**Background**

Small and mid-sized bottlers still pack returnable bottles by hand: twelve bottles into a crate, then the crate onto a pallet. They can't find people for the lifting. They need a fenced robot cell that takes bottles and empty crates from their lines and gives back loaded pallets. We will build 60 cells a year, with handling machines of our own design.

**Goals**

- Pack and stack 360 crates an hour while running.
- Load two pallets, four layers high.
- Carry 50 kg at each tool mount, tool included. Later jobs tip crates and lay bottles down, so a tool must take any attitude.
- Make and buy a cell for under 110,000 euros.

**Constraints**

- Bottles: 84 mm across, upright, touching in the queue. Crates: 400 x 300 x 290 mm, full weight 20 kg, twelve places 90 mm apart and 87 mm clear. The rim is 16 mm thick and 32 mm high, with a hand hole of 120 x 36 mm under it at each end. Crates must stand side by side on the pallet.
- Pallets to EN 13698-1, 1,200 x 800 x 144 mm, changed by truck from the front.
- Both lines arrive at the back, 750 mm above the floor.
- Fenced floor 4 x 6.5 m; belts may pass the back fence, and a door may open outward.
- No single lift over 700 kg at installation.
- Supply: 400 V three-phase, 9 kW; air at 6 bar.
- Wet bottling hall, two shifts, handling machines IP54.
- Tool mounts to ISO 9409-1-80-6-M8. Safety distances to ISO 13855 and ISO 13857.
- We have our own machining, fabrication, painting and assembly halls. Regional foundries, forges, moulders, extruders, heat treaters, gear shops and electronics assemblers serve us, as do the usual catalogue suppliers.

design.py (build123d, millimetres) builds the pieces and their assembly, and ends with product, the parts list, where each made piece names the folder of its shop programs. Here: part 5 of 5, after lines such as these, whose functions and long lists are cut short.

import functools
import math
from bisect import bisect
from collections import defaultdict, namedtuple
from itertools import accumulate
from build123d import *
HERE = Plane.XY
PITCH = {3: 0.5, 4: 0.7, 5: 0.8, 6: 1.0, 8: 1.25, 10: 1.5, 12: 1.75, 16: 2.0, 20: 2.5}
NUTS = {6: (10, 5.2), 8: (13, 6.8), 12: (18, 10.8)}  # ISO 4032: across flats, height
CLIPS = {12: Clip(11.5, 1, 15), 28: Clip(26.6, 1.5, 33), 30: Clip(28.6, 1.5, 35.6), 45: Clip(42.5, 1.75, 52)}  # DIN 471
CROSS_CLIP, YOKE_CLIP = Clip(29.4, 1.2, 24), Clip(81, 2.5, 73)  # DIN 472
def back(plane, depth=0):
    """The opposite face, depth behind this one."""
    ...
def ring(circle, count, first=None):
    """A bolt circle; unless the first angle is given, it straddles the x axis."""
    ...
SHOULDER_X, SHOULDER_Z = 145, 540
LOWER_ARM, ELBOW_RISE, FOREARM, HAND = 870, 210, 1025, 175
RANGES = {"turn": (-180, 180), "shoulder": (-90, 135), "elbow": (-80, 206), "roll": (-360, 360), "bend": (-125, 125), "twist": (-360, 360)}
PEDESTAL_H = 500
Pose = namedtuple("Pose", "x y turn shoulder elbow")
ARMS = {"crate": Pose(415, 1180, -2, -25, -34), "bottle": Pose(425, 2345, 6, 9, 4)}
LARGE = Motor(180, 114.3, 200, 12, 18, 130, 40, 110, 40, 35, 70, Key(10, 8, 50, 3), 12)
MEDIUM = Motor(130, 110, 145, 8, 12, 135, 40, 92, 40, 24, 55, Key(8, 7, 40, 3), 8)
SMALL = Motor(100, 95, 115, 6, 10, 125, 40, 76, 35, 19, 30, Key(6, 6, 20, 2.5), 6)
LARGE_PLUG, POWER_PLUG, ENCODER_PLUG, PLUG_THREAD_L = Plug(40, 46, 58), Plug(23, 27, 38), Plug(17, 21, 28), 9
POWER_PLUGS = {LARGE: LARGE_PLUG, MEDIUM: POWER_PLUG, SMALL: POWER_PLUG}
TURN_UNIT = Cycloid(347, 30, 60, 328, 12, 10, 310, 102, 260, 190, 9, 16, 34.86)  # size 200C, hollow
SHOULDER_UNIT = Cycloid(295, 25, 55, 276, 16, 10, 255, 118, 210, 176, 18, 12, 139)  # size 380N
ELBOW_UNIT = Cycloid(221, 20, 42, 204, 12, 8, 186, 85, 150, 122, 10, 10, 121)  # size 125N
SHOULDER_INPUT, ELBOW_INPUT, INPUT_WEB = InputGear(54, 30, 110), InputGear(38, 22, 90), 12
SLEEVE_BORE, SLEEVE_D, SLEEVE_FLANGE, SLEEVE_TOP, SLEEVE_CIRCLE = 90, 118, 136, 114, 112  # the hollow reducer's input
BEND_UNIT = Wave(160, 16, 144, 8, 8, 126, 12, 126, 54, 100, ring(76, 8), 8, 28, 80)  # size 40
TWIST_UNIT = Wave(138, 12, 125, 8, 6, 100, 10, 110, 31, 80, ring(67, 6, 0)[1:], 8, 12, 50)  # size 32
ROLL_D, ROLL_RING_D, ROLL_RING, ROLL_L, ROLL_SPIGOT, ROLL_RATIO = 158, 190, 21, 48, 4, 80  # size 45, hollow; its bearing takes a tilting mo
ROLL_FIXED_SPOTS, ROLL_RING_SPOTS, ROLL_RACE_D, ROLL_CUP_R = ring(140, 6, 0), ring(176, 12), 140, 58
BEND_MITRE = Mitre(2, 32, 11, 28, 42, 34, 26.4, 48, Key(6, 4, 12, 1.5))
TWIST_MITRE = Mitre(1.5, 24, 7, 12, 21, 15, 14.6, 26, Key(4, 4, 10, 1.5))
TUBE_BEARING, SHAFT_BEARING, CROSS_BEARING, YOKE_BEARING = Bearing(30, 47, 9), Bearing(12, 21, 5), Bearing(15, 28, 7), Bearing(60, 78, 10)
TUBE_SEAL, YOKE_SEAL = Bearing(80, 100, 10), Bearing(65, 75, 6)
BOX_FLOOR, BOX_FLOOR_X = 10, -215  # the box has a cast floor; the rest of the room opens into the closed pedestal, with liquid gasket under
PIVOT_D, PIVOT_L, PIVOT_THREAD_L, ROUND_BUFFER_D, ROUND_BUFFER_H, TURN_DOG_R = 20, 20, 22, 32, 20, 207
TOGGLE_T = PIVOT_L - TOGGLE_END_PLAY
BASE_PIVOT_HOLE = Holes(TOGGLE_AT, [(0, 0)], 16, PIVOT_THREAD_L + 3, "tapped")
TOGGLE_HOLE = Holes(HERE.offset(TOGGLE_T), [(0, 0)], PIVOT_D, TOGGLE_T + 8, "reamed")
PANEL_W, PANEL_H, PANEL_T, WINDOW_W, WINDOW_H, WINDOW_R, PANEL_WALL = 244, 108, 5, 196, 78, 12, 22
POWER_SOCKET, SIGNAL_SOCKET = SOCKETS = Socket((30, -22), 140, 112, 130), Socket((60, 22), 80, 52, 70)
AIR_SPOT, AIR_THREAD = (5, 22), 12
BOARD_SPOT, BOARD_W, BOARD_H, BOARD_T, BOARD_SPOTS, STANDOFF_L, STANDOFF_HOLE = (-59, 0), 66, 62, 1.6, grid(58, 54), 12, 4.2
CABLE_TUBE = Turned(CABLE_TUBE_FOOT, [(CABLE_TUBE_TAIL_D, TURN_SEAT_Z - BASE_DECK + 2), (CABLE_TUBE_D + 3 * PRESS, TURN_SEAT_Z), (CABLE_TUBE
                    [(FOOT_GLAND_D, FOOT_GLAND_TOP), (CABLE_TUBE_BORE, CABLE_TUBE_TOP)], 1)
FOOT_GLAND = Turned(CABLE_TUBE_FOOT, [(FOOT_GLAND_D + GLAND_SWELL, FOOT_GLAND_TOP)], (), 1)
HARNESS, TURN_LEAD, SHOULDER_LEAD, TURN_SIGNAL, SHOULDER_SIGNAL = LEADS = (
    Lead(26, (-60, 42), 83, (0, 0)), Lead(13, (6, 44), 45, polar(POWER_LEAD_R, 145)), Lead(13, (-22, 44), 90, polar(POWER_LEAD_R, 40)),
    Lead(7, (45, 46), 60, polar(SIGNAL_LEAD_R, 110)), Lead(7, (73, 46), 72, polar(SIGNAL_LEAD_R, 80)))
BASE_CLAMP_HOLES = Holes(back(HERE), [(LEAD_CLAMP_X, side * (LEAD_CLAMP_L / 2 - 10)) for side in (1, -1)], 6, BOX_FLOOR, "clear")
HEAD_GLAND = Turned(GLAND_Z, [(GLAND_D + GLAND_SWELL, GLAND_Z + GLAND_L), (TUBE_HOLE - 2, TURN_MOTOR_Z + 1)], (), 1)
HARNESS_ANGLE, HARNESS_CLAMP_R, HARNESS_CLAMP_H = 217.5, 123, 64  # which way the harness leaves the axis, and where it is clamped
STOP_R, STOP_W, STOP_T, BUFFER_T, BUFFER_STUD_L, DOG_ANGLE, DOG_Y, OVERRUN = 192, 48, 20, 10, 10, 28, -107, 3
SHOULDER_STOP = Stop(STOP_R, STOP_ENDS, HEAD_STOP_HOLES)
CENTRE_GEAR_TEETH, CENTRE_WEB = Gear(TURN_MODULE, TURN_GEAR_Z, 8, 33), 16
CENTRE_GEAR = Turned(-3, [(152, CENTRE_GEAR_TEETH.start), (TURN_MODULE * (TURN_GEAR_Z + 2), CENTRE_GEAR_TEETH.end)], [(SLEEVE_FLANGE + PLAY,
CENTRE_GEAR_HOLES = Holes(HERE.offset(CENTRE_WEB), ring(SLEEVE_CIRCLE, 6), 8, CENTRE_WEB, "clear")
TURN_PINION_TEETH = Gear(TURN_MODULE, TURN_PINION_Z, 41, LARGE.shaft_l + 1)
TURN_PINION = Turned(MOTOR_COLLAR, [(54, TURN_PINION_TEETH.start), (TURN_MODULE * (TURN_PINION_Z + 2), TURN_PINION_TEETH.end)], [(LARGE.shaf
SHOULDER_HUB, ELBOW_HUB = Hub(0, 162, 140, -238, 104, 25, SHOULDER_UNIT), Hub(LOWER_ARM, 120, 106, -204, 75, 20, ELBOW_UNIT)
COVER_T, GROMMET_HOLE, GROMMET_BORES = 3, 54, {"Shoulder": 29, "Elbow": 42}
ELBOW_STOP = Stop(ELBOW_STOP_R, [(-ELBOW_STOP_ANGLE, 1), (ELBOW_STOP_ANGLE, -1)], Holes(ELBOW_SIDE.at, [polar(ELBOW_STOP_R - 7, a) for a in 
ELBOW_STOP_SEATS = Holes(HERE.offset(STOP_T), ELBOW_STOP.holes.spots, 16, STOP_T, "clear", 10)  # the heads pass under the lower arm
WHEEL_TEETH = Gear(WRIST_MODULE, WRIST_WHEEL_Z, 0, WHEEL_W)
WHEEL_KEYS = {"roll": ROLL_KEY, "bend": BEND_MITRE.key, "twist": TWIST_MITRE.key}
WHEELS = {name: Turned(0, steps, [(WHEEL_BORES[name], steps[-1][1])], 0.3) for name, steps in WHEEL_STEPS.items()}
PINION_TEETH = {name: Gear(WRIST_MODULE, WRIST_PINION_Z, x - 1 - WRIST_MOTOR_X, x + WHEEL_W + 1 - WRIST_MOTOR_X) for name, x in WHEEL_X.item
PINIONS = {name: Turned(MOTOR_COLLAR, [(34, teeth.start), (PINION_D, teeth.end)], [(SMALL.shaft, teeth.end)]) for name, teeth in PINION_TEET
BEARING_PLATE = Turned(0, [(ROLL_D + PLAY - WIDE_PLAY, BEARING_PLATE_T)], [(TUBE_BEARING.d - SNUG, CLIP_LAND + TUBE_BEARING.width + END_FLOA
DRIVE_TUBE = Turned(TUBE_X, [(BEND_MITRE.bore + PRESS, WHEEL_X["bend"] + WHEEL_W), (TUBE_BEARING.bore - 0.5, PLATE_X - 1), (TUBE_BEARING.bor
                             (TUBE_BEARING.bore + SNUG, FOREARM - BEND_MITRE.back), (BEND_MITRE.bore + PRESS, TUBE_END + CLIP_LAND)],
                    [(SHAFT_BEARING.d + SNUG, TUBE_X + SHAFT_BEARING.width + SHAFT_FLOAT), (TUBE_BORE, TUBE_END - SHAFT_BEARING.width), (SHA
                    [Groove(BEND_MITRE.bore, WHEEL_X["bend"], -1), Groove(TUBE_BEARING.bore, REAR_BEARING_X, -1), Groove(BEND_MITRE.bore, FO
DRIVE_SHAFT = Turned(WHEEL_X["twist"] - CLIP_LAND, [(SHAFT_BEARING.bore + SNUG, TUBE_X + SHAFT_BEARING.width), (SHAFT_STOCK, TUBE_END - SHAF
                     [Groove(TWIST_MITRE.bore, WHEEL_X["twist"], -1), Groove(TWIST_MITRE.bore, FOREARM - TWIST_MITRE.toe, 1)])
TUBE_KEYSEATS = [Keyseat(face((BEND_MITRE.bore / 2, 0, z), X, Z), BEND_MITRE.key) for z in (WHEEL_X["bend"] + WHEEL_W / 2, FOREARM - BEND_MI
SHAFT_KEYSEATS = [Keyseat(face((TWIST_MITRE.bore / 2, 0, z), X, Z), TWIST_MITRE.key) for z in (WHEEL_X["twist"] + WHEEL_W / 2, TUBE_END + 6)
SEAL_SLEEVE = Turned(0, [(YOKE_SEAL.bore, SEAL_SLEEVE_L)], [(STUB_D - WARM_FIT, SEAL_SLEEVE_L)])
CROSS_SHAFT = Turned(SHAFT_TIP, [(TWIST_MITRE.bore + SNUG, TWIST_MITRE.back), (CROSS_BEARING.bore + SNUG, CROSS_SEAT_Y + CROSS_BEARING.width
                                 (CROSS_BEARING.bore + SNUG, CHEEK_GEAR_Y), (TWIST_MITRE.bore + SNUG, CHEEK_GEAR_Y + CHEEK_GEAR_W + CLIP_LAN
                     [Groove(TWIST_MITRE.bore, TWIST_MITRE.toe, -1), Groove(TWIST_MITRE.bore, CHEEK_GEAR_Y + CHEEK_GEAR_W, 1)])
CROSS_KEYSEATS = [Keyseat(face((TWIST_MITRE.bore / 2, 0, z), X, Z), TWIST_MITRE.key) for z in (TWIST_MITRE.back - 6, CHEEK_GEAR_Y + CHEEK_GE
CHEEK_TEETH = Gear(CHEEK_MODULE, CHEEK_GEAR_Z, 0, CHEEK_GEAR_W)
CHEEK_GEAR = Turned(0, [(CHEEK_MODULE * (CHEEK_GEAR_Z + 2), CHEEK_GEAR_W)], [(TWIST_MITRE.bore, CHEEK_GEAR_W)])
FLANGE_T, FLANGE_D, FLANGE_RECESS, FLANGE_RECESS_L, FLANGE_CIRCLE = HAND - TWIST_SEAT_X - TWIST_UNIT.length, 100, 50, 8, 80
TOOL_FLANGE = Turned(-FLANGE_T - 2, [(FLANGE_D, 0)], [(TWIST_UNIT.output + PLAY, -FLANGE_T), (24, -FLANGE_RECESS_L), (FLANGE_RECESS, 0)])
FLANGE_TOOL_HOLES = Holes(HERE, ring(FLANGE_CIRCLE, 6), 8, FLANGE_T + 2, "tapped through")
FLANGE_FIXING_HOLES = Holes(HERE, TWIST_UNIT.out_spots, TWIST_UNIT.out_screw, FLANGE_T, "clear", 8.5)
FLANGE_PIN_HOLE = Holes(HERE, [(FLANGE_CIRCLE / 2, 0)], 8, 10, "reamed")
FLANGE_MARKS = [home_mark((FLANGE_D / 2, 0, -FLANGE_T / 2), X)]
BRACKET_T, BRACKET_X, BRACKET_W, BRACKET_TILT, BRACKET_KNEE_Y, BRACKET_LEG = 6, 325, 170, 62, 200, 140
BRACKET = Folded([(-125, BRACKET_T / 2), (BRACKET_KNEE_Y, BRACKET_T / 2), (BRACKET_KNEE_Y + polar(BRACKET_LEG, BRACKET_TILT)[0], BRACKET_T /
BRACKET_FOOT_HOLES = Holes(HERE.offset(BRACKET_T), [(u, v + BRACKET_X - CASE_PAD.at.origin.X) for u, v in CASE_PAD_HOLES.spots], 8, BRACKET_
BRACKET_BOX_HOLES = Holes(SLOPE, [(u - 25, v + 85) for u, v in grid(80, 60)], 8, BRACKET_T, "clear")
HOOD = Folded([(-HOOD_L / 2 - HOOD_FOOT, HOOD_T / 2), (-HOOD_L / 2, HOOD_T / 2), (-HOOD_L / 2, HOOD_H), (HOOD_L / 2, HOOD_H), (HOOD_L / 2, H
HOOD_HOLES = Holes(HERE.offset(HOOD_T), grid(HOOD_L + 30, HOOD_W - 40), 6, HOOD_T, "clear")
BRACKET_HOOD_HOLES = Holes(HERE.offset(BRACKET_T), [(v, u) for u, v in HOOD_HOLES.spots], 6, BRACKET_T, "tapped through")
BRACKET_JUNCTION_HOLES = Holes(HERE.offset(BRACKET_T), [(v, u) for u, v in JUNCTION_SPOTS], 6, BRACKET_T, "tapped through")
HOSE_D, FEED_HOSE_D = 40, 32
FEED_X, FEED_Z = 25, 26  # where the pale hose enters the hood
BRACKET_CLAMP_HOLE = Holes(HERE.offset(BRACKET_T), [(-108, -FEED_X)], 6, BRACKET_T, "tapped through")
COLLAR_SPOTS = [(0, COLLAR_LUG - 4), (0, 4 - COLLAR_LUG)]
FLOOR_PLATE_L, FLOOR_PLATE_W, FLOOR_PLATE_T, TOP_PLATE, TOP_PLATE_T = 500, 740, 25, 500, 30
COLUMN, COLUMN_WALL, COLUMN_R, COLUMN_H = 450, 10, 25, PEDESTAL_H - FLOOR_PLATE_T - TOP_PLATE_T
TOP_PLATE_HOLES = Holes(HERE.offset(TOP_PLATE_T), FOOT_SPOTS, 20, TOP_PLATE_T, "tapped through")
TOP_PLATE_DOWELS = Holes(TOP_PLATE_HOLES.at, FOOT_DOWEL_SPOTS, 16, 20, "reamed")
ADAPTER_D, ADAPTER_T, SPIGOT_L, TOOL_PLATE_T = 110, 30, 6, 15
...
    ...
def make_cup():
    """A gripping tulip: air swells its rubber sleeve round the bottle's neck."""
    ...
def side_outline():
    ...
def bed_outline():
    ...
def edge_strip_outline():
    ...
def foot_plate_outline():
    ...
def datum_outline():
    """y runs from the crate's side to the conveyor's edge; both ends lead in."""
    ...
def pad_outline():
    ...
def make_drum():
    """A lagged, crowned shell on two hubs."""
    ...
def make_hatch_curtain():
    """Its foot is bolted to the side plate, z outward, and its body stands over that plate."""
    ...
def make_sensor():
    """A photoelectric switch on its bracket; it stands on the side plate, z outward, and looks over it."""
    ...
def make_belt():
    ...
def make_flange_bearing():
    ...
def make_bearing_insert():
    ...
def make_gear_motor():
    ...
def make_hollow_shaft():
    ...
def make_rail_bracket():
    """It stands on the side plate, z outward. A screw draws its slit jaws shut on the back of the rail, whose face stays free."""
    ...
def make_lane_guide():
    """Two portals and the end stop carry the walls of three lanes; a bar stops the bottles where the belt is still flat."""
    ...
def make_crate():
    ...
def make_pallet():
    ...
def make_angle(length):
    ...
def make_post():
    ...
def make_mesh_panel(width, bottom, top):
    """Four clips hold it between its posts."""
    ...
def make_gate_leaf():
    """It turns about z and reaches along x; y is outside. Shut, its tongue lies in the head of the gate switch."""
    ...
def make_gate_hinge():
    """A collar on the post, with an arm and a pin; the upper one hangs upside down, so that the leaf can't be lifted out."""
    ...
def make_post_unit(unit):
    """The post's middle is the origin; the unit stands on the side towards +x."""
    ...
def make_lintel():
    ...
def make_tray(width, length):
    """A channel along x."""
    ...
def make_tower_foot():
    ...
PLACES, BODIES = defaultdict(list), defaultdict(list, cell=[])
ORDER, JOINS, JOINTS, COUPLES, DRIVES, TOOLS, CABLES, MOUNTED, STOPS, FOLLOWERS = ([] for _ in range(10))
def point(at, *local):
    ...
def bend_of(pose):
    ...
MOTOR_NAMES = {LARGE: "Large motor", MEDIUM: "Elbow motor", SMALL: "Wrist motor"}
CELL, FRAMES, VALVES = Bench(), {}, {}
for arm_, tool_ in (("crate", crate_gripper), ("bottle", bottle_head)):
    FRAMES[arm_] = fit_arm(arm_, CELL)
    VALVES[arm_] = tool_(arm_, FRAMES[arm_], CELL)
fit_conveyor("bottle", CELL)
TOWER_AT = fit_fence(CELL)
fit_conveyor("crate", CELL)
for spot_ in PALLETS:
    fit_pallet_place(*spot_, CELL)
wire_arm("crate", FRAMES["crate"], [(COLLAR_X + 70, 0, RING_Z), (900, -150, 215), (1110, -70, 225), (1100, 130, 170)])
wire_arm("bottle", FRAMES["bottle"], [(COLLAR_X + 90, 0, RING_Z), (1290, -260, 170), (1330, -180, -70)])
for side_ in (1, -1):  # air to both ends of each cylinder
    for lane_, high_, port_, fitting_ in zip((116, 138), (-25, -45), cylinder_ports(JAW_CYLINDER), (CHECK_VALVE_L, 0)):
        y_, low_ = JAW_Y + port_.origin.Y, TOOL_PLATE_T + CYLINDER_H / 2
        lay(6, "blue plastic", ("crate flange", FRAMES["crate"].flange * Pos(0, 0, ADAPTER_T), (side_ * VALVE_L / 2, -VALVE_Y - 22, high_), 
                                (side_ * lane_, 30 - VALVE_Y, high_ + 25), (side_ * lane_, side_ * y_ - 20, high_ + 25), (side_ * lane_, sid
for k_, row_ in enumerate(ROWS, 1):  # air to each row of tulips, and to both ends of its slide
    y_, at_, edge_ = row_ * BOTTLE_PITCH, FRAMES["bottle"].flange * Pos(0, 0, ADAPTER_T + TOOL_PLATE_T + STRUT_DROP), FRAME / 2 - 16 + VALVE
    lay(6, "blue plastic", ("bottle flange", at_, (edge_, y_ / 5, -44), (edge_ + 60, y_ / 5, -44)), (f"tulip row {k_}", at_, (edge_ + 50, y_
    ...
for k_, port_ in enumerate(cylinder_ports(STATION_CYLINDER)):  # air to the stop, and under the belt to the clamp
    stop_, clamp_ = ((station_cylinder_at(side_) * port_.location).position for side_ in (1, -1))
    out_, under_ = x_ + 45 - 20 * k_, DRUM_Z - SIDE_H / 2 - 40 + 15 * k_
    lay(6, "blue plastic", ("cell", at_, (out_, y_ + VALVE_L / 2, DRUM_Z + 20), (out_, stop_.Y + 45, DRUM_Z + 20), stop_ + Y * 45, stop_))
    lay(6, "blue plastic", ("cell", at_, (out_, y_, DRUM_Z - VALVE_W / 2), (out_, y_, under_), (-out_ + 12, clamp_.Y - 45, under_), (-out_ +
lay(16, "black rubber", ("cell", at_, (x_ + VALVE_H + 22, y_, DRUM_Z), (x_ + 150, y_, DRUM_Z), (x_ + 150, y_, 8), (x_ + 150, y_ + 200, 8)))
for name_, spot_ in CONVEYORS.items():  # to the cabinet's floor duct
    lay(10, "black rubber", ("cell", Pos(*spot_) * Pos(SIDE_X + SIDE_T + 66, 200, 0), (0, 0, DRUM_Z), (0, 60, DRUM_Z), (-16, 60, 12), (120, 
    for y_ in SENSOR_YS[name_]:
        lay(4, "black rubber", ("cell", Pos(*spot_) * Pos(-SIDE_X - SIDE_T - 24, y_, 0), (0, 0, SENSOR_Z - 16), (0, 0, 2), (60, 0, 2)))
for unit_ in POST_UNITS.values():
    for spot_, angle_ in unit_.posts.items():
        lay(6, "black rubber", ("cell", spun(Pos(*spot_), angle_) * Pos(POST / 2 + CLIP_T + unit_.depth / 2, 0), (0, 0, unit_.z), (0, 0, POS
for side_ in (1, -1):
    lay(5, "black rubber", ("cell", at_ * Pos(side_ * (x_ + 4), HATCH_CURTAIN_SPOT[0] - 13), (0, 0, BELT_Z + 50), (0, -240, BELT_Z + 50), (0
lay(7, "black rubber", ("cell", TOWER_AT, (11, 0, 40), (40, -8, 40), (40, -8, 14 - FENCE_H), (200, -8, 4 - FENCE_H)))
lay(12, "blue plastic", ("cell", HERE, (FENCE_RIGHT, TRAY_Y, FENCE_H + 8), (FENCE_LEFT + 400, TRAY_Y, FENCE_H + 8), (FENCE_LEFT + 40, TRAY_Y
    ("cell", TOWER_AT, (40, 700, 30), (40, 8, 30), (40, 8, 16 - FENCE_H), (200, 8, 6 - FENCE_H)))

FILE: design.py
# ================================================================ the cell at work
def reach_for(arm, x, y, z, tool_angle=0):
    """The moves that bring an arm's flange, facing down, to a place."""
    drawn = ARMS[arm]
    turn_ = math.degrees(math.atan2(drawn.y - y, drawn.x - x))
    out, up, upper = math.hypot(x - drawn.x, y - drawn.y) - SHOULDER_X, z + HAND - PEDESTAL_H - SHOULDER_Z, math.hypot(FOREARM, ELBOW_RISE)
    span = math.hypot(out, up)
    corner = lambda a, b, opposite: math.degrees(math.acos((a * a + b * b - opposite * opposite) / (2 * a * b)))
    pose = Pose(drawn.x, drawn.y, turn_, math.degrees(math.atan2(out, up)) - corner(LOWER_ARM, span, upper), corner(LOWER_ARM, upper, span) - 90 - math.degrees(math.atan2(ELBOW_RISE, FOREARM)))
    moves = {"turn": turn_ - drawn.turn, "shoulder": pose.shoulder - drawn.shoulder, "elbow": pose.elbow - drawn.elbow, "bend": bend_of(pose) - bend_of(drawn), "twist": turn_ - drawn.turn + tool_angle}
    return {f"{arm} {axis}": round(angle, 1) for axis, angle in moves.items()}


def strokes(out, *names):
    """Slides at one end of their stroke."""
    return {joint["name"]: joint["range"][out] for joint in JOINTS if joint["type"] == "slide" and joint["name"].startswith(names)}


GRIP_Z = CRATE_H + RIM_DROP + TOOL_PLATE_T + ADAPTER_T  # the flange above a gripped crate's foot
PICK_Z, JAWS, FEED = BELT_Z + 800, ("far jaw", "near jaw"), CRATE_Y - FILL_Y
CRATE_PICK, BOTTLE_PICK = (CONVEYORS["crate"][0], CONVEYORS["crate"][1] + STOP_FACE_Y + CRATE_L / 2), (CONVEYORS["bottle"][0], CONVEYORS["bottle"][1] + 2 * BOTTLE_D)
CRATE_DROP, BOTTLE_DROP = (PALLETS[1][0] - CRATE_L / 2, PALLETS[1][1] - 2.5 * CRATE_W), (CONVEYORS["crate"][0], CONVEYORS["crate"][1] + FILL_Y)


def belts(part):
    """Both belts, and the crate, after this part of its way to the stop."""
    return {"crate on the belt": part * FEED} | {f"{name} drive drum": round(math.degrees(part * FEED / (DRUM_D / 2 + BELT_T / 2))) for name in CONVEYORS}

SHOW = [{"move": reach_for("crate", *CRATE_PICK, BELT_Z + GRIP_Z) | reach_for("bottle", *BOTTLE_PICK, PICK_Z) | strokes(True, "tulip row", "crate stop") | belts(0.5), "seconds": 1.2},
        {"move": strokes(True, *JAWS) | belts(0.625), "seconds": 0.3},
        {"move": reach_for("crate", *CRATE_PICK, 1550) | reach_for("bottle", *BOTTLE_PICK, PICK_Z + 380) | belts(1), "seconds": 0.9},
        {"move": reach_for("crate", *CRATE_DROP, 1300, 90) | reach_for("bottle", *BOTTLE_DROP, PICK_Z + 380) | strokes(False, "tulip row") | {"crate clamp": STATION_X - PAD_T - CRATE_W / 2}, "seconds": 1.2},
        {"move": reach_for("crate", *CRATE_DROP, PALLET_H + GRIP_Z, 90) | reach_for("bottle", *BOTTLE_DROP, PICK_Z + 10), "seconds": 0.8},
        {"move": strokes(False, *JAWS), "seconds": 0.3},
        {"move": reach_for("crate", *CRATE_DROP, 1400, 90) | reach_for("bottle", *BOTTLE_DROP, PICK_Z + 380) | {"crate roll": 40, "bottle roll": 15}, "seconds": 0.8},
        {"move": {f"{arm} {axis}": 0 for arm in ARMS for axis in RANGES} | strokes(False, "crate stop", "crate clamp"), "seconds": 1.2}]

# ================================================================ pieces
BLUE, GUNMETAL, STEEL, DARK = "#0b54d0 paint", "#26282b paint", "steel", "blackened steel"
S235, ALUMINIUM, STAINLESS, GEAR_STEEL, SHAFT_STEEL = "mild steel S235", "aluminium 6061-T6", "stainless steel 304", "case-hardening steel 16MnCr5", "alloy steel 42CrMo4"


def made(material, finish, *names):
    return {name: {"folder": name.lower().replace(" ", "_").replace("-", "_"), "material": material, "finish": finish} for name in names}


def bought(title, parts, material=STEEL, **more):
    """parts: for each piece of the unit its grams, its finish and its threads."""
    return {name: {"bought": title, "material": material, "grams": grams, "finish": finish, **({"threads": threads} if threads else {}), **more} for name, (grams, finish, *threads) in parts.items()}


def tapped(size, depth, at=HERE, spots=((0, 0),), male=False, pitch=0):
    """Threads that run from a plane against its z."""
    return [{"male": male, "d": size, "pitch": pitch or PITCH[size], "from": point(at, *spot, 0), "to": point(at, *spot, -depth)} for spot in spots]


def motor_pieces(motor, title, kg):
    name, (power, signal) = MOTOR_NAMES[motor], sockets(motor)
    return bought(title, {f"{name} stator": (600 * kg, GUNMETAL, *tapped(POWER_PLUGS[motor].thread, PLUG_THREAD_L, back(power), male=True, pitch=1)),
                          f"{name} rotor": (240 * kg, STEEL, *tapped(motor.end_screw, end_thread(motor), HERE.offset(motor.shaft_l))), f"{name} bearing": (10 * kg, STEEL), f"{name} brake": (110 * kg, GUNMETAL),
                          f"{name} encoder": (30 * kg, "black plastic", *tapped(ENCODER_PLUG.thread, PLUG_THREAD_L, back(signal), male=True, pitch=1))})


def cycloid_pieces(name, unit, size, kg, extra):
    return bought(f"cycloidal reducer size {size}, {unit.ratio}:1, with main bearings and seal", {
        f"{name} case": (380 * kg, DARK), f"{name} main bearing": (15 * kg, STEEL), **extra,
        f"{name} carrier": (560 * kg, STEEL, *tapped(unit.out_screw, output_thread(unit), HERE, ring(unit.out_circle, unit.out_count)))})


def wave_pieces(name, unit, size, kg):
    return bought(f"strain wave reducer size {size}, {unit.ratio}:1, with cross-roller bearing", {
        f"{name} circular spline": (450 * kg, DARK), f"{name} wave generator": (130 * kg, STEEL), f"{name} cross roller": (100 * kg, STEEL),
        f"{name} flexspline": (320 * kg, STEEL, *tapped(unit.out_screw, wave_thread(unit), HERE.offset(unit.length), unit.out_spots))})


def bearing_pieces(name, title, grams):
    return bought(title, {f"{name} inner ring": (0.3 * grams, STEEL), f"{name} outer ring": (0.45 * grams, STEEL), f"{name} ball set": (0.25 * grams, STEEL)})


def cylinder_pieces(size):
    port = tapped(PORT_THREAD, PORT_L, cylinder_ports(size)[0], pitch=1) * (size is JAW_CYLINDER)
    return bought(f"guided air cylinder, bore 40, stroke {size.stroke}, with reed switches", {
        size.piece: (800 + 16 * size.stroke, "aluminium", *tapped(8, 14, back(HERE), [(u, -v) for u, v in cylinder_threads(size)]), *port),
        f"{size.piece} rods": (750 + 6 * size.stroke, STEEL, *tapped(8, END_PLATE_T, END_PLATE_AT, END_PLATE_SPOTS))}, "aluminium")


def panel_height(name):
    bottom, top = PANEL_HEIGHTS[name.split()[0]]
    return top - bottom


PIECES = {
    **made("cast iron", BLUE, "Base"), **made("ductile iron", BLUE, "Turning head", "Lower arm"),
    **made("aluminium A356", BLUE, "Elbow housing", "Roll housing", "Forearm", "Wrist housing", "Wrist cheek"), **made(ALUMINIUM, BLUE, "Wrist cover"),
    **made(S235, BLUE, "Floor plate", "Column", "Top plate", "Connector plate", "Stop plate", "Elbow stop plate", "Shoulder cover", "Elbow cover", "Hood"), **made(S235, GUNMETAL, "Hose bracket"),
    **made(S235, DARK, "Cable tube"), **made("steel C45", DARK, "Turn toggle"), **made(S235, "zinc steel", "Pallet guide", "Pallet stop"),
    **made(GEAR_STEEL, STEEL, "Centre gear", "Turn pinion", "Roll pinion", "Bend pinion", "Twist pinion", "Roll wheel", "Bend wheel", "Twist wheel", "Cheek gear", "Seal sleeve"),
    **made(SHAFT_STEEL, STEEL, "Drive tube", "Drive shaft", "Cross shaft", "Turn pinion cap", "Wrist pinion cap"), **made(SHAFT_STEEL, "nickel", "Tool flange"),
    **made(ALUMINIUM, "aluminium", "Bearing plate", "Tool adapter", "Gripper plate", "Hub plate", "Row bar", "Clamp pad"), **made(ALUMINIUM, "#e4e2dc paint", "Head frame"),
    **made(STAINLESS, "stainless steel", "Jaw", "Strut", "Side plate", "Slider bed", "Edge strip", "Leg", "Tie", "Nip guard", "Take-up block", "Foot plate", "Drum shaft", "End stop", "Rail"),
    **made(STAINLESS, "stainless steel", "Jaw claw", "Tail shaft", "Station bracket", "Stop finger", "Datum plate"), **made("FR4", "green", "Encoder board"),
    **motor_pieces(LARGE, "AC servo motor 400 V 4.4 kW, 28.4 N m, wound for 1.3 N m/A, 4500 rpm at most, with 24 V brake and absolute encoder", 23),
    **motor_pieces(MEDIUM, "AC servo motor 400 V 2 kW, 12.7 N m, 4000 rpm at most, with 24 V brake and absolute encoder", 10),
    **motor_pieces(SMALL, "AC servo motor 400 V 1 kW, 3.18 N m, 5000 rpm at most, with 24 V brake and absolute encoder", 5.5),
    **cycloid_pieces("Turn reducer", TURN_UNIT, "200C hollow", 55, {"Turn reducer input": (2200, STEEL, *tapped(8, 18, back(HERE, SLEEVE_TOP), ring(SLEEVE_CIRCLE, 6)))}),
    **cycloid_pieces("Shoulder reducer", SHOULDER_UNIT, "380N", 44, {"Shoulder reducer input gear": (850, STEEL)}),
    **cycloid_pieces("Elbow reducer", ELBOW_UNIT, "125N", 14, {"Elbow reducer input gear": (330, STEEL)}),
    **wave_pieces("Bend reducer", BEND_UNIT, 40, 5), **wave_pieces("Twist reducer", TWIST_UNIT, 32, 3),
    **bought(f"strain wave reducer size 45 hollow, {ROLL_RATIO}:1, with cross-roller bearing", {
        "Roll reducer circular spline": (3100, DARK, *tapped(8, 20, back(HERE), ROLL_FIXED_SPOTS)), "Roll reducer output": (2900, DARK), "Roll reducer wave generator": (1700, STEEL), "Roll reducer cross roller": (600, STEEL)}),
    **bought("ground mitre gear, module 2, 32 teeth, hardened", {"Bend mitre gear": (190, DARK)}), **bought("ground mitre gear, module 1.5, 24 teeth, hardened", {"Twist mitre gear": (45, DARK)}),
    **bearing_pieces("Tube bearing", "ball bearing 30x47x9 2RS, with contact seals", 45), **bearing_pieces("Yoke bearing", "ball bearing 60x78x10 C4", 105),
    **bearing_pieces("Shaft bearing", "ball bearing 12x21x5 2RS, with contact seals", 6), **bearing_pieces("Cross bearing", "ball bearing 15x28x7", 16),
    **bought("shaft seal DIN 3760 80x100x10 NBR", {"Cable tube seal": (45, "black rubber")}, "rubber NBR"), **bought("shaft seal DIN 3760 65x75x6 NBR", {"Yoke seal": (20, "black rubber")}, "rubber NBR"),
    **bought("sealing cap 52x7 NBR", {"End cap": (20, "black rubber")}, "rubber NBR"),
    **{f"{hub} grommet": {"bought": f"grommet {bore_d} for a {GROMMET_HOLE} hole", "material": "rubber EPDM", "grams": 18, "finish": "black rubber"} for hub, bore_d in GROMMET_BORES.items()},
    **bought("polyurethane buffer 44x18x10 on a steel back with M8 stud", {"Buffer": (25, "black rubber", *tapped(8, BUFFER_STUD_L, male=True))}, "TPU"),
    **bought("swivel cable clamp 26 on an M8 post", {"Harness clamp": (90, "black plastic", *tapped(8, 10, male=True))}),
    **bought("swivel hose clamp 32 on an M6 post", {"Hose clamp": (40, "black plastic", *tapped(6, BRACKET_T, male=True))}),
    **{f"Shaft circlip {d}": {"bought": f"circlip DIN 471 {d}x{clip.width}", "material": "spring steel", "finish": DARK, "flexible": True} for d, clip in CLIPS.items()},
    **{f"Nut M{size}": {"bought": f"ISO4032 M{size}"} for size in NUTS}, **dict.fromkeys(("Grease plug", "Set screw"), {"bought": "ISO4026 M8x8"}),
    **bought("circlip DIN 472 28x1.2", {"Circlip": (2, DARK)}, "spring steel", flexible=True), **bought("grease nipple DIN 71412 A M8", {"Grease nipple": (5, "zinc steel", *tapped(8, 6, male=True))}),
    **bought("circlip DIN 472 78x2.5", {"Yoke circlip": (20, DARK)}, "spring steel", flexible=True), "Drain plug": {"bought": "ISO4026 M12x12"},
    **bought("shoulder screw ISO 7379 20x20 M16", {"Pivot screw": (160, DARK, *tapped(BASE_PIVOT_HOLE.size, PIVOT_THREAD_L, male=True))}),
    **bought("stop buffer 32x20: a steel bush in a polyurethane tyre", {"Round buffer": (45, "black rubber")}),
    **bought("split sealing insert 92 for five cables, IP54", {"Cable gland": (100, "black rubber")}, "rubber NBR"),
    **bought("split sealing insert 74 for five cables", {"Foot cable gland": (160, "black rubber")}, "rubber NBR"),
    **bought("strain relief clamp for five cables, with M6 inserts", {"Lead clamp": (230, "black plastic", *tapped(6, 18, back(HERE.offset(BOX_FLOOR)), BASE_CLAMP_HOLES.spots))}, "PA6"),
    **{name: {"bought": f"ISO10642 {name.split()[-1]}"} for name in PLACES if name.startswith("Countersunk ")},
    **{name: {"bought": f"parallel key DIN 6885 A {name[4:]}", "material": STEEL, "finish": STEEL} for name in PLACES if name.startswith("Key ")},
    **{name: {"bought": f"ISO4762 {name[6:]}"} for name in PLACES if name.startswith("Screw ")}, **{name: {"bought": f"ISO2338 {name[6:]}"} for name in PLACES if name.startswith("Dowel ")},
    "Standoff": {"bought": f"STANDOFF M3x{STANDOFF_L}"}, "Air inlet nut": {"bought": f"ISO4035 M{AIR_THREAD}"},
    **bought("bulkhead air coupling M12", {"Air inlet": (35, "brass", *tapped(AIR_THREAD, PANEL_T + 16, male=True))}, "brass"),
    **bought("heavy-duty modular socket size 24B, 690 V: 6 x 70 A, 3 x 40 A, 12 x 10 A, 12 brake pins and earth", {"Power socket": (520, "grey paint")}, "aluminium"),
    **bought("heavy-duty signal socket size 6B, 24 pins of 10 A", {"Socket": (190, "grey paint")}, "aluminium"),
    **bought("keyed power plug M40, 630 V 70 A", {"Large power plug": (260, "nickel", *tapped(LARGE_PLUG.thread, PLUG_THREAD_L + 2, back(HERE), pitch=1))}, "zinc"),
    **bought("keyed power plug M23, 630 V 30 A", {"Power plug": (70, "nickel", *tapped(POWER_PLUG.thread, PLUG_THREAD_L + 2, back(HERE), pitch=1))}, "zinc"),
    **bought("keyed encoder plug M17, 9 pins", {"Encoder plug": (35, "nickel", *tapped(ENCODER_PLUG.thread, PLUG_THREAD_L + 2, back(HERE), pitch=1))}, "zinc"),
    **bought("junction box with terminals, 630 V", {"Junction box": (260, "grey plastic")}, "PA6"),
    **bought("hose retraction box for a 40 mm hose", {"Hose box": (3200, "black plastic", *tapped(8, 18, back(HERE), [(u, -v) for u, v in BRACKET_BOX_HOLES.spots])), "Hose guide": (60, "white plastic")}, "PA6"),
    **bought("hose collar for a 100 mm forearm, upper half", {"Hose collar upper half": (420, "black plastic")}, "PA6"),
    **bought("hose collar for a 100 mm forearm, lower half", {"Hose collar lower half": (160, "black plastic", *tapped(8, 15, back(HERE.offset(1)), COLLAR_SPOTS))}, "PA6"),
    **cylinder_pieces(JAW_CYLINDER), **cylinder_pieces(STATION_CYLINDER),
    **bought("pilot-operated check valve M10x1 for 6 mm tube", {"Check valve": (30, "nickel", *tapped(PORT_THREAD, PORT_L, male=True, pitch=1))}, "brass"),
    **bought("air cylinder with slide table, bore 16, stroke adjustable to 10", {"Row slide": (260, "aluminium", *tapped(FRAME_SLIDE_HOLES.size, 14, back(HERE), SLIDE_SPOTS)),
                                                                  "Row slide table": (200, "aluminium", *tapped(ROW_BAR_HOLES.size, SLIDE_TABLE_T, HERE.offset(SLIDE_H + SLIDE_TABLE_T), ROW_BAR_HOLES.spots))}, "aluminium"),
    **bought("valve terminal 5/2 bistable with check valves, 24 V 2 W, 6 bar", {"Valve terminal": (600, "light grey plastic")}, "PA6"),
    **bought("pneumatic bottle gripping tulip with stem", {"Gripping tulip stem": (170, "stainless steel", *tapped(10, 20, back(HERE))), "Gripping tulip cup": (130, "#c8202a plastic")}, STAINLESS),
    **bought("worm gear motor 400 V 0.37 kW, 57 rpm, hollow shaft 35", {"Gear motor": (9000, "light grey paint"), "Gear motor hollow shaft": (900, STEEL)}, "aluminium"),
    **bought("flange bearing UCF 207", {"Flange bearing housing": (800, "yellow plastic"), "Flange bearing insert": (450, "stainless steel", *(thread for at in INSERT_SCREWS_AT for thread in tapped(8, 8, at)))}, STAINLESS),
    **bought("conveyor drum 100 for a 400 belt, with weld-on hubs, lagged and crowned", {"Drum": (4500, "dark grey plastic")}, STAINLESS), **bought("fabric conveyor belt 400 wide", {"Belt": (9000, "#1668c4 plastic")}, "rubber"),
    **bought("photoelectric sensor 24 V with bracket", {"Photo sensor": (90, "black plastic")}, "ABS"),
    **bought("guide rail bracket with slit clamp and M6 insert", {"Rail bracket": (280, "black plastic", *tapped(RAIL_CLAMP_HOLE.size, RAIL_CLAMP_HOLE.depth, RAIL_CLAMP_HOLE.at.offset(-RAIL_CLAMP_HOLE.depth - 2)))}, "PA6"),
    **bought("lane guide set, three lanes", {"Lane guide": (9000, "#d9dde2 plastic", *tapped(8, 18, LANE_FRONT, LANE_SPOTS))}, "HDPE"),
    **bought("bottle crate 400 x 300", {"Crate": (2000, "#a3141c plastic")}, "HDPE", prop=True), **bought("Euro pallet EN 13698-1", {"Pallet": (24000, "pine")}, "pine", prop=True),
    **bought("floor anchor M20", {"Anchor M20": (210, "zinc steel")}), **bought("floor anchor M12", {"Anchor M12": (45, "zinc steel")}),
    **bought("guard fence set: posts, clipped mesh panels, hinged gate with lintel, and cable trays", {
        "Fence post": (7500, "#e3c314 paint", *tapped(TOWER_HOLES.size, 10, HERE.offset(FENCE_H), TOWER_HOLES.spots)), "Gate lintel": (4000, "#e3c314 paint"),
        "Gate leaf": (13000, "black paint"), "Gate hinge": (450, "zinc steel"), "Cable tray": (4500, "zinc steel"), "Cable duct": (2300, "zinc steel"),
        **{name: (round(int(name.split()[-1]) * panel_height(name) * 0.006), "black paint") for name in PLACES if " panel " in name}}),
    **bought("safety light curtain sender 24 V, type 4, with mounting ears", {"Light curtain sender": (2200, "yellow paint")}, "aluminium"),
    **bought("safety light curtain receiver 24 V, type 4, with mounting ears", {"Light curtain receiver": (2200, "yellow paint")}, "aluminium"),
    **{f"Hatch curtain {end}": {"bought": f"safety light curtain {end} 24 V, type 4, 14 mm resolution, 300 high, with pattern muting", "material": "aluminium", "grams": 400, "finish": "yellow paint"} for end in ("sender", "receiver")},
    **bought("gate safety switch 24 V with guard lock and escape release, two channels, with post clip", {"Gate switch": (550, "light grey plastic")}, "PA6"),
    **bought("reset button in a box, with post clip", {"Reset button": (230, "light grey plastic")}, "PC"),
    **bought("emergency stop button in a box, two channels, with post clip", {"Stop button": (250, "yellow plastic")}, "PC"),
    **bought("signal tower 24 V 6 W with clamp foot", {"Signal tower foot": (250, "black plastic"), "Signal tower red": (80, "red plastic"), "Signal tower amber": (80, "yellow plastic"),
                                                      "Signal tower green": (80, "green plastic"), "Signal tower sounder": (90, "black plastic")}, "PC")}


def copies(name, piece):
    return [at * piece for at in PLACES[name]]


if __name__ == "__main__":
    assembly = Compound(children=[
        *copies("Floor plate", make_plate(floor_plate_outline(), FLOOR_PLATE_T)),  # Floor plate
        *copies("Column", make_box_tube(COLUMN, COLUMN_WALL, COLUMN_R, COLUMN_H)),  # Column
        *copies("Top plate", make_plate(top_plate_outline(), TOP_PLATE_T, TOP_PLATE_HOLES, TOP_PLATE_DOWELS)),  # Top plate
        *copies("Dowel 16x35", make_dowel(16, 35)),  # Dowel 16x35
        *copies("Anchor M20", make_anchor(20, FLOOR_PLATE_T)),  # Anchor M20
        *copies("Turning head", make_head()),  # Turning head
        *copies("Cable gland", make_gland(HEAD_GLAND)),  # Cable gland
        *copies("Cable tube seal", make_lip_seal(TUBE_SEAL)),  # Cable tube seal
        *copies("Turn reducer case", make_cycloid_case(TURN_UNIT)),  # Turn reducer case
        *copies("Turn reducer carrier", make_carrier(TURN_UNIT, SLEEVE_D + 23, (-70.1, -49.9), SLEEVE_D + 10.1)),  # Turn reducer carrier
        *copies("Turn reducer main bearing", make_ring(*main_bearing(TURN_UNIT))),  # Turn reducer main bearing
        *copies("Turn reducer input", make_centre_sleeve()),  # Turn reducer input
        *copies("Centre gear", make_gear(CENTRE_GEAR, CENTRE_GEAR_TEETH, holes=[CENTRE_GEAR_HOLES])),  # Centre gear
        *copies("Base", make_base()),  # Base
        *copies("Cable tube", make_turned(CABLE_TUBE)),  # Cable tube
        *copies("Foot cable gland", make_gland(FOOT_GLAND)),  # Foot cable gland
        *copies("Drain plug", make_set_screw(12)),  # Drain plug
        *copies("Lead clamp", make_lead_clamp()),  # Lead clamp
        *copies("Turn toggle", make_plate(toggle_outline(), TOGGLE_T, TOGGLE_HOLE)),  # Turn toggle
        *copies("Pivot screw", make_pivot_screw()),  # Pivot screw
        *copies("Round buffer", make_ring(12.2, ROUND_BUFFER_D, ROUND_BUFFER_H)),  # Round buffer
        *copies("Connector plate", make_panel()),  # Connector plate
        *copies("Standoff", make_ring(3, STANDOFF_HOLE, STANDOFF_L)),  # Standoff
        *copies("Socket", make_socket(SIGNAL_SOCKET)),  # Socket
        *copies("Power socket", make_socket(POWER_SOCKET)),  # Power socket
        *copies("Air inlet", make_air_inlet()),  # Air inlet
        *copies("Air inlet nut", make_nut(AIR_THREAD, 18, 6)),  # Air inlet nut
        *copies("Nut M6", make_nut(6, *NUTS[6])),  # Nut M6
        *copies("Encoder board", make_board()),  # Encoder board
        *copies("Large motor bearing", make_ring(*motor_bearing(LARGE))),  # Large motor bearing
        *copies("Large motor stator", make_stator(LARGE)),  # Large motor stator
        *copies("Large motor rotor", make_rotor(LARGE)),  # Large motor rotor
        *copies("Large motor brake", make_brake(LARGE)),  # Large motor brake
        *copies("Large motor encoder", make_encoder(LARGE)),  # Large motor encoder
        *copies("Turn pinion", make_gear(TURN_PINION, TURN_PINION_TEETH, LARGE.key)),  # Turn pinion
        *copies("Turn pinion cap", make_pinion_cap(LARGE)),  # Turn pinion cap
        *copies("Power plug", make_plug(POWER_PLUG)),  # Power plug
        *copies("Large power plug", make_plug(LARGE_PLUG)),  # Large power plug
        *copies("Encoder plug", make_plug(ENCODER_PLUG)),  # Encoder plug
        *copies("Shoulder reducer case", make_cycloid_case(SHOULDER_UNIT)),  # Shoulder reducer case
        *copies("Shoulder reducer carrier", make_carrier(SHOULDER_UNIT, SHOULDER_INPUT.hub + 2, (-SHOULDER_UNIT.length, -70), SHOULDER_INPUT.pinion + 1)),  # Shoulder reducer carrier
        *copies("Shoulder reducer main bearing", make_ring(*main_bearing(SHOULDER_UNIT))),  # Shoulder reducer main bearing
        *copies("Shoulder reducer input gear", make_input_gear(LARGE, SHOULDER_INPUT)),  # Shoulder reducer input gear
        *copies("Stop plate", make_stop_plate(SHOULDER_STOP)),  # Stop plate
        *copies("Elbow stop plate", make_stop_plate(ELBOW_STOP, ELBOW_STOP_SEATS)),  # Elbow stop plate
        *copies("Buffer", make_buffer()),  # Buffer
        *copies("Grease nipple", make_nipple()),  # Grease nipple
        *copies("Grease plug", make_set_screw()),  # Grease plug
        *copies("Harness clamp", make_cable_clamp(HARNESS.d, HARNESS_CLAMP_H, 8, 10)),  # Harness clamp
        *copies("Lower arm", make_lower_arm()),  # Lower arm
        *copies("Elbow housing", make_elbow_housing()),  # Elbow housing
        *copies("Dowel 8x20", make_dowel(8, 20)),  # Dowel 8x20
        *copies("Forearm", make_forearm()),  # Forearm
        *copies("Drive tube", make_turned(DRIVE_TUBE, seats=TUBE_KEYSEATS)),  # Drive tube
        *copies("Drive shaft", make_turned(DRIVE_SHAFT, seats=SHAFT_KEYSEATS)),  # Drive shaft
        *copies("Shaft bearing inner ring", make_race(SHAFT_BEARING, "inner")),  # Shaft bearing inner ring
        *copies("Shaft bearing outer ring", make_race(SHAFT_BEARING, "outer")),  # Shaft bearing outer ring
        *copies("Shaft bearing ball set", make_race(SHAFT_BEARING, "balls")),  # Shaft bearing ball set
        *copies("Tube bearing inner ring", make_race(TUBE_BEARING, "inner")),  # Tube bearing inner ring
        *copies("Tube bearing outer ring", make_race(TUBE_BEARING, "outer")),  # Tube bearing outer ring
        *copies("Tube bearing ball set", make_race(TUBE_BEARING, "balls")),  # Tube bearing ball set
        *copies("Shaft circlip 30", make_shaft_clip(30)),  # Shaft circlip 30
        *copies("Bearing plate", make_turned(BEARING_PLATE)),  # Bearing plate
        *copies("Key 6x4x12", make_key(BEND_MITRE.key)),  # Key 6x4x12
        *copies("Key 4x4x10", make_key(TWIST_MITRE.key)),  # Key 4x4x10
        *copies("Bend mitre gear", make_mitre(BEND_MITRE)),  # Bend mitre gear
        *copies("Shaft circlip 28", make_shaft_clip(28)),  # Shaft circlip 28
        *copies("Twist mitre gear", make_mitre(TWIST_MITRE)),  # Twist mitre gear
        *copies("Shaft circlip 12", make_shaft_clip(12)),  # Shaft circlip 12
        *copies("End cap", make_end_cap()),  # End cap
        *copies("Cross shaft", make_turned(CROSS_SHAFT, seats=CROSS_KEYSEATS)),  # Cross shaft
        *copies("Cross bearing inner ring", make_race(CROSS_BEARING, "inner")),  # Cross bearing inner ring
        *copies("Cross bearing outer ring", make_race(CROSS_BEARING, "outer")),  # Cross bearing outer ring
        *copies("Cross bearing ball set", make_race(CROSS_BEARING, "balls")),  # Cross bearing ball set
        *copies("Circlip", make_circlip(CROSS_CLIP)),  # Circlip
        *copies("Bend reducer circular spline", make_circular_spline(BEND_UNIT)),  # Bend reducer circular spline
        *copies("Bend reducer flexspline", make_flexspline(BEND_UNIT)),  # Bend reducer flexspline
        *copies("Bend reducer wave generator", make_wave_generator(BEND_UNIT, BEND_MITRE)),  # Bend reducer wave generator
        *copies("Bend reducer cross roller", make_ring(*cross_roller(BEND_UNIT))),  # Bend reducer cross roller
        *copies("Wrist housing", make_wrist_housing()),  # Wrist housing
        *copies("Yoke seal", make_lip_seal(YOKE_SEAL)),  # Yoke seal
        *copies("Seal sleeve", make_turned(SEAL_SLEEVE)),  # Seal sleeve
        *copies("Yoke circlip", make_circlip(YOKE_CLIP)),  # Yoke circlip
        *copies("Twist reducer circular spline", make_circular_spline(TWIST_UNIT)),  # Twist reducer circular spline
        *copies("Twist reducer flexspline", make_flexspline(TWIST_UNIT)),  # Twist reducer flexspline
        *copies("Twist reducer wave generator", make_wave_generator(TWIST_UNIT, TWIST_MITRE)),  # Twist reducer wave generator
        *copies("Twist reducer cross roller", make_ring(*cross_roller(TWIST_UNIT))),  # Twist reducer cross roller
        *copies("Tool flange", make_turned(TOOL_FLANGE, FLANGE_TOOL_HOLES, FLANGE_FIXING_HOLES, FLANGE_PIN_HOLE, *FLANGE_MARKS)),  # Tool flange
        *copies("Dowel 8x16", make_dowel(8, 16)),  # Dowel 8x16
        *copies("Yoke bearing inner ring", make_race(YOKE_BEARING, "inner")),  # Yoke bearing inner ring
        *copies("Yoke bearing outer ring", make_race(YOKE_BEARING, "outer")),  # Yoke bearing outer ring

        *copies("Yoke bearing ball set", make_race(YOKE_BEARING, "balls")),  # Yoke bearing ball set
        *copies("Wrist cheek", make_wrist_cheek()),  # Wrist cheek
        *copies("Cheek gear", make_gear(CHEEK_GEAR, CHEEK_TEETH, TWIST_MITRE.key)),  # Cheek gear
        *copies("Wrist cover", make_wrist_cover()),  # Wrist cover
        *copies("Roll reducer circular spline", make_roll_spline()),  # Roll reducer circular spline
        *copies("Roll reducer output", make_roll_output()),  # Roll reducer output
        *copies("Roll reducer wave generator", make_roll_generator()),  # Roll reducer wave generator
        *copies("Roll reducer cross roller", make_ring(ROLL_RACE_D, ROLL_D - 0.1, 18)),  # Roll reducer cross roller
        *copies("Roll housing", make_roll_housing()),  # Roll housing
        *copies("Roll wheel", make_gear(WHEELS["roll"], WHEEL_TEETH, WHEEL_KEYS["roll"])),  # Roll wheel
        *copies("Shaft circlip 45", make_shaft_clip(45)),  # Shaft circlip 45
        *copies("Bend wheel", make_gear(WHEELS["bend"], WHEEL_TEETH, WHEEL_KEYS["bend"])),  # Bend wheel
        *copies("Twist wheel", make_gear(WHEELS["twist"], WHEEL_TEETH, WHEEL_KEYS["twist"])),  # Twist wheel
        *copies("Wrist motor bearing", make_ring(*motor_bearing(SMALL))),  # Wrist motor bearing
        *copies("Wrist motor stator", make_stator(SMALL)),  # Wrist motor stator
        *copies("Wrist motor rotor", make_rotor(SMALL)),  # Wrist motor rotor
        *copies("Wrist motor brake", make_brake(SMALL)),  # Wrist motor brake
        *copies("Wrist motor encoder", make_encoder(SMALL)),  # Wrist motor encoder
        *copies("Twist pinion", make_gear(PINIONS["twist"], PINION_TEETH["twist"], SMALL.key)),  # Twist pinion
        *copies("Wrist pinion cap", make_pinion_cap(SMALL)),  # Wrist pinion cap
        *copies("Bend pinion", make_gear(PINIONS["bend"], PINION_TEETH["bend"], SMALL.key)),  # Bend pinion
        *copies("Roll pinion", make_gear(PINIONS["roll"], PINION_TEETH["roll"], SMALL.key)),  # Roll pinion
        *copies("Elbow reducer case", make_cycloid_case(ELBOW_UNIT)),  # Elbow reducer case
        *copies("Elbow reducer carrier", make_carrier(ELBOW_UNIT, ELBOW_INPUT.hub + 2, (-ELBOW_UNIT.length, -50), ELBOW_INPUT.pinion + 1)),  # Elbow reducer carrier
        *copies("Elbow reducer main bearing", make_ring(*main_bearing(ELBOW_UNIT))),  # Elbow reducer main bearing
        *copies("Elbow motor bearing", make_ring(*motor_bearing(MEDIUM))),  # Elbow motor bearing
        *copies("Elbow motor stator", make_stator(MEDIUM)),  # Elbow motor stator
        *copies("Elbow motor rotor", make_rotor(MEDIUM)),  # Elbow motor rotor
        *copies("Elbow motor brake", make_brake(MEDIUM)),  # Elbow motor brake
        *copies("Elbow motor encoder", make_encoder(MEDIUM)),  # Elbow motor encoder
        *copies("Elbow reducer input gear", make_input_gear(MEDIUM, ELBOW_INPUT)),  # Elbow reducer input gear
        *copies("Hose box", make_hose_box()),  # Hose box
        *copies("Hose guide", make_hose_guide()),  # Hose guide
        *copies("Hose bracket", make_folded(BRACKET, BRACKET_FOOT_HOLES, BRACKET_BOX_HOLES, BRACKET_HOOD_HOLES, BRACKET_JUNCTION_HOLES, BRACKET_CLAMP_HOLE)),  # Hose bracket
        *copies("Junction box", make_junction()),  # Junction box
        *copies("Hood", make_folded(HOOD, HOOD_HOLES)),  # Hood
        *copies("Hose clamp", make_cable_clamp(FEED_HOSE_D, FEED_Z, 6, BRACKET_T)),  # Hose clamp
        *copies("Hose collar lower half", make_collar(False)),  # Hose collar lower half
        *copies("Hose collar upper half", make_collar(True)),  # Hose collar upper half
        *copies("Shoulder cover", make_hub_cover(SHOULDER_HUB)),  # Shoulder cover
        *copies("Shoulder grommet", make_grommet(GROMMET_BORES["Shoulder"])),  # Shoulder grommet
        *copies("Elbow cover", make_hub_cover(ELBOW_HUB)),  # Elbow cover
        *copies("Elbow grommet", make_grommet(GROMMET_BORES["Elbow"])),  # Elbow grommet
        *copies("Gripper plate", make_tool_plate(GRIPPER_W, GRIPPER_L, GRIPPER_CYLINDER_HOLES, GRIPPER_VALVE_HOLES)),  # Gripper plate
        *copies("Cylinder", make_cylinder(JAW_CYLINDER)),  # Cylinder
        *copies("Cylinder rods", make_cylinder_rods(JAW_CYLINDER)),  # Cylinder rods
        *copies("Check valve", make_check_valve()),  # Check valve
        *copies("Jaw", make_plate(jaw_outline(), JAW_T)),  # Jaw
        *copies("Jaw claw", make_plate(claw_outline(), CLAW_T)),  # Jaw claw
        *copies("Valve terminal", make_valve()),  # Valve terminal
        *copies("Tool adapter", make_turned(ADAPTER, ADAPTER_HOLES, ADAPTER_PIN_HOLE, ADAPTER_DOWEL)),  # Tool adapter
        *copies("Head frame", make_plate(frame_outline(), FRAME_T, FRAME_STRUT_HOLES, FRAME_VALVE_HOLES, FRAME_SLIDE_HOLES, FRAME_DOWELS)),  # Head frame
        *copies("Dowel 6x14", make_dowel(6, 14)),  # Dowel 6x14
        *copies("Row slide", make_row_slide()),  # Row slide
        *copies("Row slide table", make_slide_table()),  # Row slide table
        *copies("Row bar", make_plate(row_bar_outline(), ROW_BAR_T)),  # Row bar
        *copies("Gripping tulip stem", make_stem()),  # Gripping tulip stem
        *copies("Gripping tulip cup", make_cup()),  # Gripping tulip cup
        *copies("Strut", make_folded(STRUT, STRUT_HUB_HOLES, STRUT_FRAME_HOLES, STRUT_DOWEL)),  # Strut
        *copies("Hub plate", make_tool_plate(HUB_PLATE, HUB_PLATE, HUB_STRUT_HOLES)),  # Hub plate
        *copies("Slider bed", make_plate(bed_outline(), BED_T)),  # Slider bed
        *copies("Side plate", make_plate(side_outline(), SIDE_T)),  # Side plate
        *copies("Nip guard", make_plate(oblong(2 * SIDE_X, NIP_GUARD_L), BED_T)),  # Nip guard
        *copies("Take-up block", make_plate(oblong(TAKE_UP_BLOCK, TAKE_UP_W), TAKE_UP_BLOCK, TAKE_UP_HOLE)),  # Take-up block
        *copies("Edge strip", make_plate(edge_strip_outline(), EDGE_STRIP_T)),  # Edge strip
        *copies("Leg", make_box_tube(LEG, LEG_WALL, LEG_R, LEG_L)),  # Leg
        *copies("Tie", make_box_tube(TIE, LEG_WALL, LEG_R, TIE_L)),  # Tie
        *copies("Foot plate", make_plate(foot_plate_outline(), FOOT_PLATE_T)),  # Foot plate
        *copies("Drum shaft", make_turned(DRUM_SHAFT, seats=DRUM_KEYSEATS)),  # Drum shaft
        *copies("Tail shaft", make_turned(TAIL_SHAFT)),  # Tail shaft
        *copies("Drum", make_drum()),  # Drum
        *copies("Key 10x8x50", make_key(DRUM_KEY)),  # Key 10x8x50
        *copies("Gear motor", make_gear_motor()),  # Gear motor
        *copies("Gear motor hollow shaft", make_hollow_shaft()),  # Gear motor hollow shaft
        *copies("Nut M12", make_nut(12, *NUTS[12])),  # Nut M12
        *copies("Flange bearing housing", make_flange_bearing()),  # Flange bearing housing
        *copies("Flange bearing insert", make_bearing_insert()),  # Flange bearing insert
        *copies("Set screw", make_set_screw()),  # Set screw
        *copies("Belt", make_belt()),  # Belt
        *copies("End stop", make_folded(END_STOP, *END_STOP_HOLES, END_STOP_LANE_HOLES)),  # End stop
        *copies("Nut M8", make_nut(8, *NUTS[8])),  # Nut M8
        *copies("Lane guide", make_lane_guide()),  # Lane guide
        *copies("Photo sensor", make_sensor()),  # Photo sensor
        *copies("Anchor M12", make_anchor(12, FOOT_PLATE_T)),  # Anchor M12
        *copies("Fence post", make_post()),  # Fence post
        *copies("Fence panel 1000", make_mesh_panel(1000, *PANEL_HEIGHTS["Fence"])),  # Fence panel 1000
        *copies("Fence panel 650", make_mesh_panel(650, *PANEL_HEIGHTS["Fence"])),  # Fence panel 650
        *copies("Fence panel 1270", make_mesh_panel(1270, *PANEL_HEIGHTS["Fence"])),  # Fence panel 1270
        *copies("Fence panel 1500", make_mesh_panel(1500, *PANEL_HEIGHTS["Fence"])),  # Fence panel 1500
        *copies("Hatch panel 1000", make_mesh_panel(1000, *PANEL_HEIGHTS["Hatch"])),  # Hatch panel 1000
        *copies("Flank panel 460", make_mesh_panel(460, *PANEL_HEIGHTS["Flank"])),  # Flank panel 460
        *copies("Sill panel 540", make_mesh_panel(540, *PANEL_HEIGHTS["Sill"])),  # Sill panel 540
        *copies("Hatch panel 1170", make_mesh_panel(1170, *PANEL_HEIGHTS["Hatch"])),  # Hatch panel 1170
        *copies("Flank panel 660", make_mesh_panel(660, *PANEL_HEIGHTS["Flank"])),  # Flank panel 660
        *copies("Sill panel 510", make_mesh_panel(510, *PANEL_HEIGHTS["Sill"])),  # Sill panel 510
        *copies("Fence panel 210", make_mesh_panel(210, *PANEL_HEIGHTS["Fence"])),  # Fence panel 210
        *copies("Fence panel 1470", make_mesh_panel(1470, *PANEL_HEIGHTS["Fence"])),  # Fence panel 1470
        *copies("Gate leaf", make_gate_leaf()),  # Gate leaf
        *copies("Gate hinge", make_gate_hinge()),  # Gate hinge
        *copies("Gate lintel", make_lintel()),  # Gate lintel
        *copies("Cable tray", make_tray(TRAY_W, FENCE_RIGHT - FENCE_LEFT + PANEL_TUBE)),  # Cable tray
        *copies("Cable duct", make_tray(DUCT_W, FENCE_H - FENCE_GAP)),  # Cable duct
        *copies("Light curtain sender", make_post_unit(POST_UNITS["Light curtain sender"])),  # Light curtain sender
        *copies("Light curtain receiver", make_post_unit(POST_UNITS["Light curtain receiver"])),  # Light curtain receiver
        *copies("Gate switch", make_post_unit(POST_UNITS["Gate switch"])),  # Gate switch
        *copies("Stop button", make_post_unit(POST_UNITS["Stop button"])),  # Stop button
        *copies("Reset button", make_post_unit(POST_UNITS["Reset button"])),  # Reset button
        *copies("Signal tower red", make_ring(0, TOWER_D, TOWER_LAMP)),  # Signal tower red
        *copies("Signal tower amber", make_ring(0, TOWER_D, TOWER_LAMP)),  # Signal tower amber
        *copies("Signal tower green", make_ring(0, TOWER_D, TOWER_LAMP)),  # Signal tower green
        *copies("Signal tower sounder", make_ring(0, TOWER_D, TOWER_LAMP)),  # Signal tower sounder
        *copies("Signal tower foot", make_tower_foot()),  # Signal tower foot
        *copies("Datum plate", make_plate(datum_outline(), DATUM_T)),  # Datum plate
        *copies("Station bracket", make_folded(STATION_BRACKET, STATION_FOOT_HOLES, STATION_TOP_HOLES)),  # Station bracket
        *copies("Station cylinder", make_cylinder(STATION_CYLINDER)),  # Station cylinder
        *copies("Station cylinder rods", make_cylinder_rods(STATION_CYLINDER)),  # Station cylinder rods
        *copies("Stop finger", make_folded(FINGER, FINGER_HOLES)),  # Stop finger
        *copies("Clamp pad", make_plate(pad_outline(), PAD_T, PAD_HOLES)),  # Clamp pad
        *copies("Hatch curtain sender", make_hatch_curtain()),  # Hatch curtain sender
        *copies("Hatch curtain receiver", make_hatch_curtain()),  # Hatch curtain receiver
        *copies("Rail bracket", make_rail_bracket()),  # Rail bracket
        *copies("Rail", make_ring(0, RAIL_D, RAIL_L)),  # Rail
        *copies("Crate", make_crate()),  # Crate
        *copies("Pallet guide", make_angle(GUIDE_L)),  # Pallet guide
        *copies("Pallet stop", make_angle(PALLET_STOP_L)),  # Pallet stop
        *copies("Pallet", make_pallet()),  # Pallet
        *copies("Countersunk screw M6x25", make_countersunk_screw(6, 25)),  # Countersunk screw M6x25
        *copies("Countersunk screw M6x40", make_countersunk_screw(6, 40)),  # Countersunk screw M6x40
        *copies("Countersunk screw M6x60", make_countersunk_screw(6, 60)),  # Countersunk screw M6x60
        *copies("Countersunk screw M12x35", make_countersunk_screw(12, 35)),  # Countersunk screw M12x35
        *copies("Screw M3x6", make_screw(3, 6)),  # Screw M3x6
        *copies("Screw M4x8", make_screw(4, 8)),  # Screw M4x8
        *copies("Screw M5x14", make_screw(5, 14)),  # Screw M5x14
        *copies("Screw M6x8", make_screw(6, 8)),  # Screw M6x8
        *copies("Screw M6x10", make_screw(6, 10)),  # Screw M6x10
        *copies("Screw M6x12", make_screw(6, 12)),  # Screw M6x12
        *copies("Screw M6x16", make_screw(6, 16)),  # Screw M6x16
        *copies("Screw M6x20", make_screw(6, 20)),  # Screw M6x20
        *copies("Screw M6x25", make_screw(6, 25)),  # Screw M6x25
        *copies("Screw M6x35", make_screw(6, 35)),  # Screw M6x35
        *copies("Screw M6x65", make_screw(6, 65)),  # Screw M6x65
        *copies("Screw M8x14", make_screw(8, 14)),  # Screw M8x14
        *copies("Screw M8x16", make_screw(8, 16)),  # Screw M8x16
        *copies("Screw M8x20", make_screw(8, 20)),  # Screw M8x20
        *copies("Screw M8x25", make_screw(8, 25)),  # Screw M8x25
        *copies("Screw M8x30", make_screw(8, 30)),  # Screw M8x30
        *copies("Screw M8x35", make_screw(8, 35)),  # Screw M8x35
        *copies("Screw M8x40", make_screw(8, 40)),  # Screw M8x40
        *copies("Screw M8x50", make_screw(8, 50)),  # Screw M8x50
        *copies("Screw M8x60", make_screw(8, 60)),  # Screw M8x60
        *copies("Screw M10x20", make_screw(10, 20)),  # Screw M10x20
        *copies("Screw M10x40", make_screw(10, 40)),  # Screw M10x40
        *copies("Screw M10x50", make_screw(10, 50)),  # Screw M10x50
        *copies("Screw M12x30", make_screw(12, 30)),  # Screw M12x30
        *copies("Screw M12x35", make_screw(12, 35)),  # Screw M12x35
        *copies("Screw M12x40", make_screw(12, 40)),  # Screw M12x40
        *copies("Screw M12x45", make_screw(12, 45)),  # Screw M12x45
        *copies("Screw M12x60", make_screw(12, 60)),  # Screw M12x60
        *copies("Screw M16x40", make_screw(16, 40)),  # Screw M16x40
        *copies("Screw M16x55", make_screw(16, 55)),  # Screw M16x55
        *copies("Screw M20x30", make_screw(20, 30)),  # Screw M20x30
        *copies("Screw M20x55", make_screw(20, 55)),  # Screw M20x55
    ])

    product = {
        "name": "Bottle and crate cell with two six-axis arms", "yearly": 60, "pieces": PIECES, "bodies": dict(BODIES), "joins": JOINS, "joints": JOINTS, "couples": COUPLES, "drives": DRIVES, "tools": TOOLS,
        # Each arm has a controller of its own in a cabinet, 400 V three-phase, 4.5 kVA, with zones and speed limits to performance level d; it is left out, and its two cables end at the sockets on the base.
        # Power socket, 24B, 690 V: six servo stages on the controller's 560 V link (6 pins of 70 A, 3 of 40 A and 9 of 10 A), and six 24 V brake outputs of 1.5 A (12 pins). Each stage trips on overload.
        #   The socket's earth has a lead to the earth screw on the connector plate, and each motor an earth core in its lead.
        #   turn and shoulder motors, 55 A peak and 22 A rated: a lead of 4 x 6 + 2 x 1 mm2 each, up the cable tube to an M40 plug; at 4124 rpm their back EMF is 325 V, of the link's 396 V
        #   elbow motor, 20 A peak, and roll, bend and twist motors, 9 A peak: the harness, 4 x 2.5 and 12 x 1.5 + 8 x 0.75 mm2, up the cable tube and the lower arm
        #   to the junction box under the hood, then a lead each to an M23 plug
        # Signal socket, 6B: 14 pins for 5 V 1.2 A and six serial pairs, by a short lead to the encoder board, with its fuse, whose 3.6 V cell keeps the turn counts when the power is off.
        #   turn and shoulder encoders: a lead each from the board; the other four: by a lead back to the root of the harness, the harness and the junction box, then a lead each to an M17 plug
        # Tool: the other 10 pins, for 24 V 2 A, four valve outputs and four inputs, by a lead of their own to 10 x 0.5 mm2 in the harness. With air at 6 bar from the inlet they go on by the pale hose
        #   and the black hose to the valve terminal; from there tubes to the cylinders, or to the tulips and their slides. The reed switches report to the terminal.
        # The harness with its air tube, and the power and encoder leads of turn and shoulder, are torsion cables for +-360 degrees a metre, with wrapped screens and PUR jackets.
        # Stop circuit, 24 V on two channels and a lead each: three stop buttons, the gate switch and both light curtains open two contactors before the servo stages, and drop the brakes.
        #   It stays open until the reset button outside the fence is pressed. The gate's lock, 24 V 0.3 A, lets go once the arms stand.
        # Cell: each gear motor takes 400 V 1.1 A from a contactor and a motor breaker in the cell's cabinet, behind the same stop circuit, as does the filling place's valve terminal, 24 V 0.4 A and air
        "cables": CABLES, "stops": STOPS, "followers": FOLLOWERS, "order": ORDER, "show": SHOW, "stands": False, "mounted": MOUNTED,
        # Two arms of 570 kg; pedestals 350, tools and hose packs 40, conveyors 200, guides 40 and fence 230 kg are estimates.
        "spec": {"grams": 2000000, "volts": 400, "watts": 9000, "ip": 54, "mates": [["Tool flange-1", f"PCD {FLANGE_CIRCLE}"]]}}
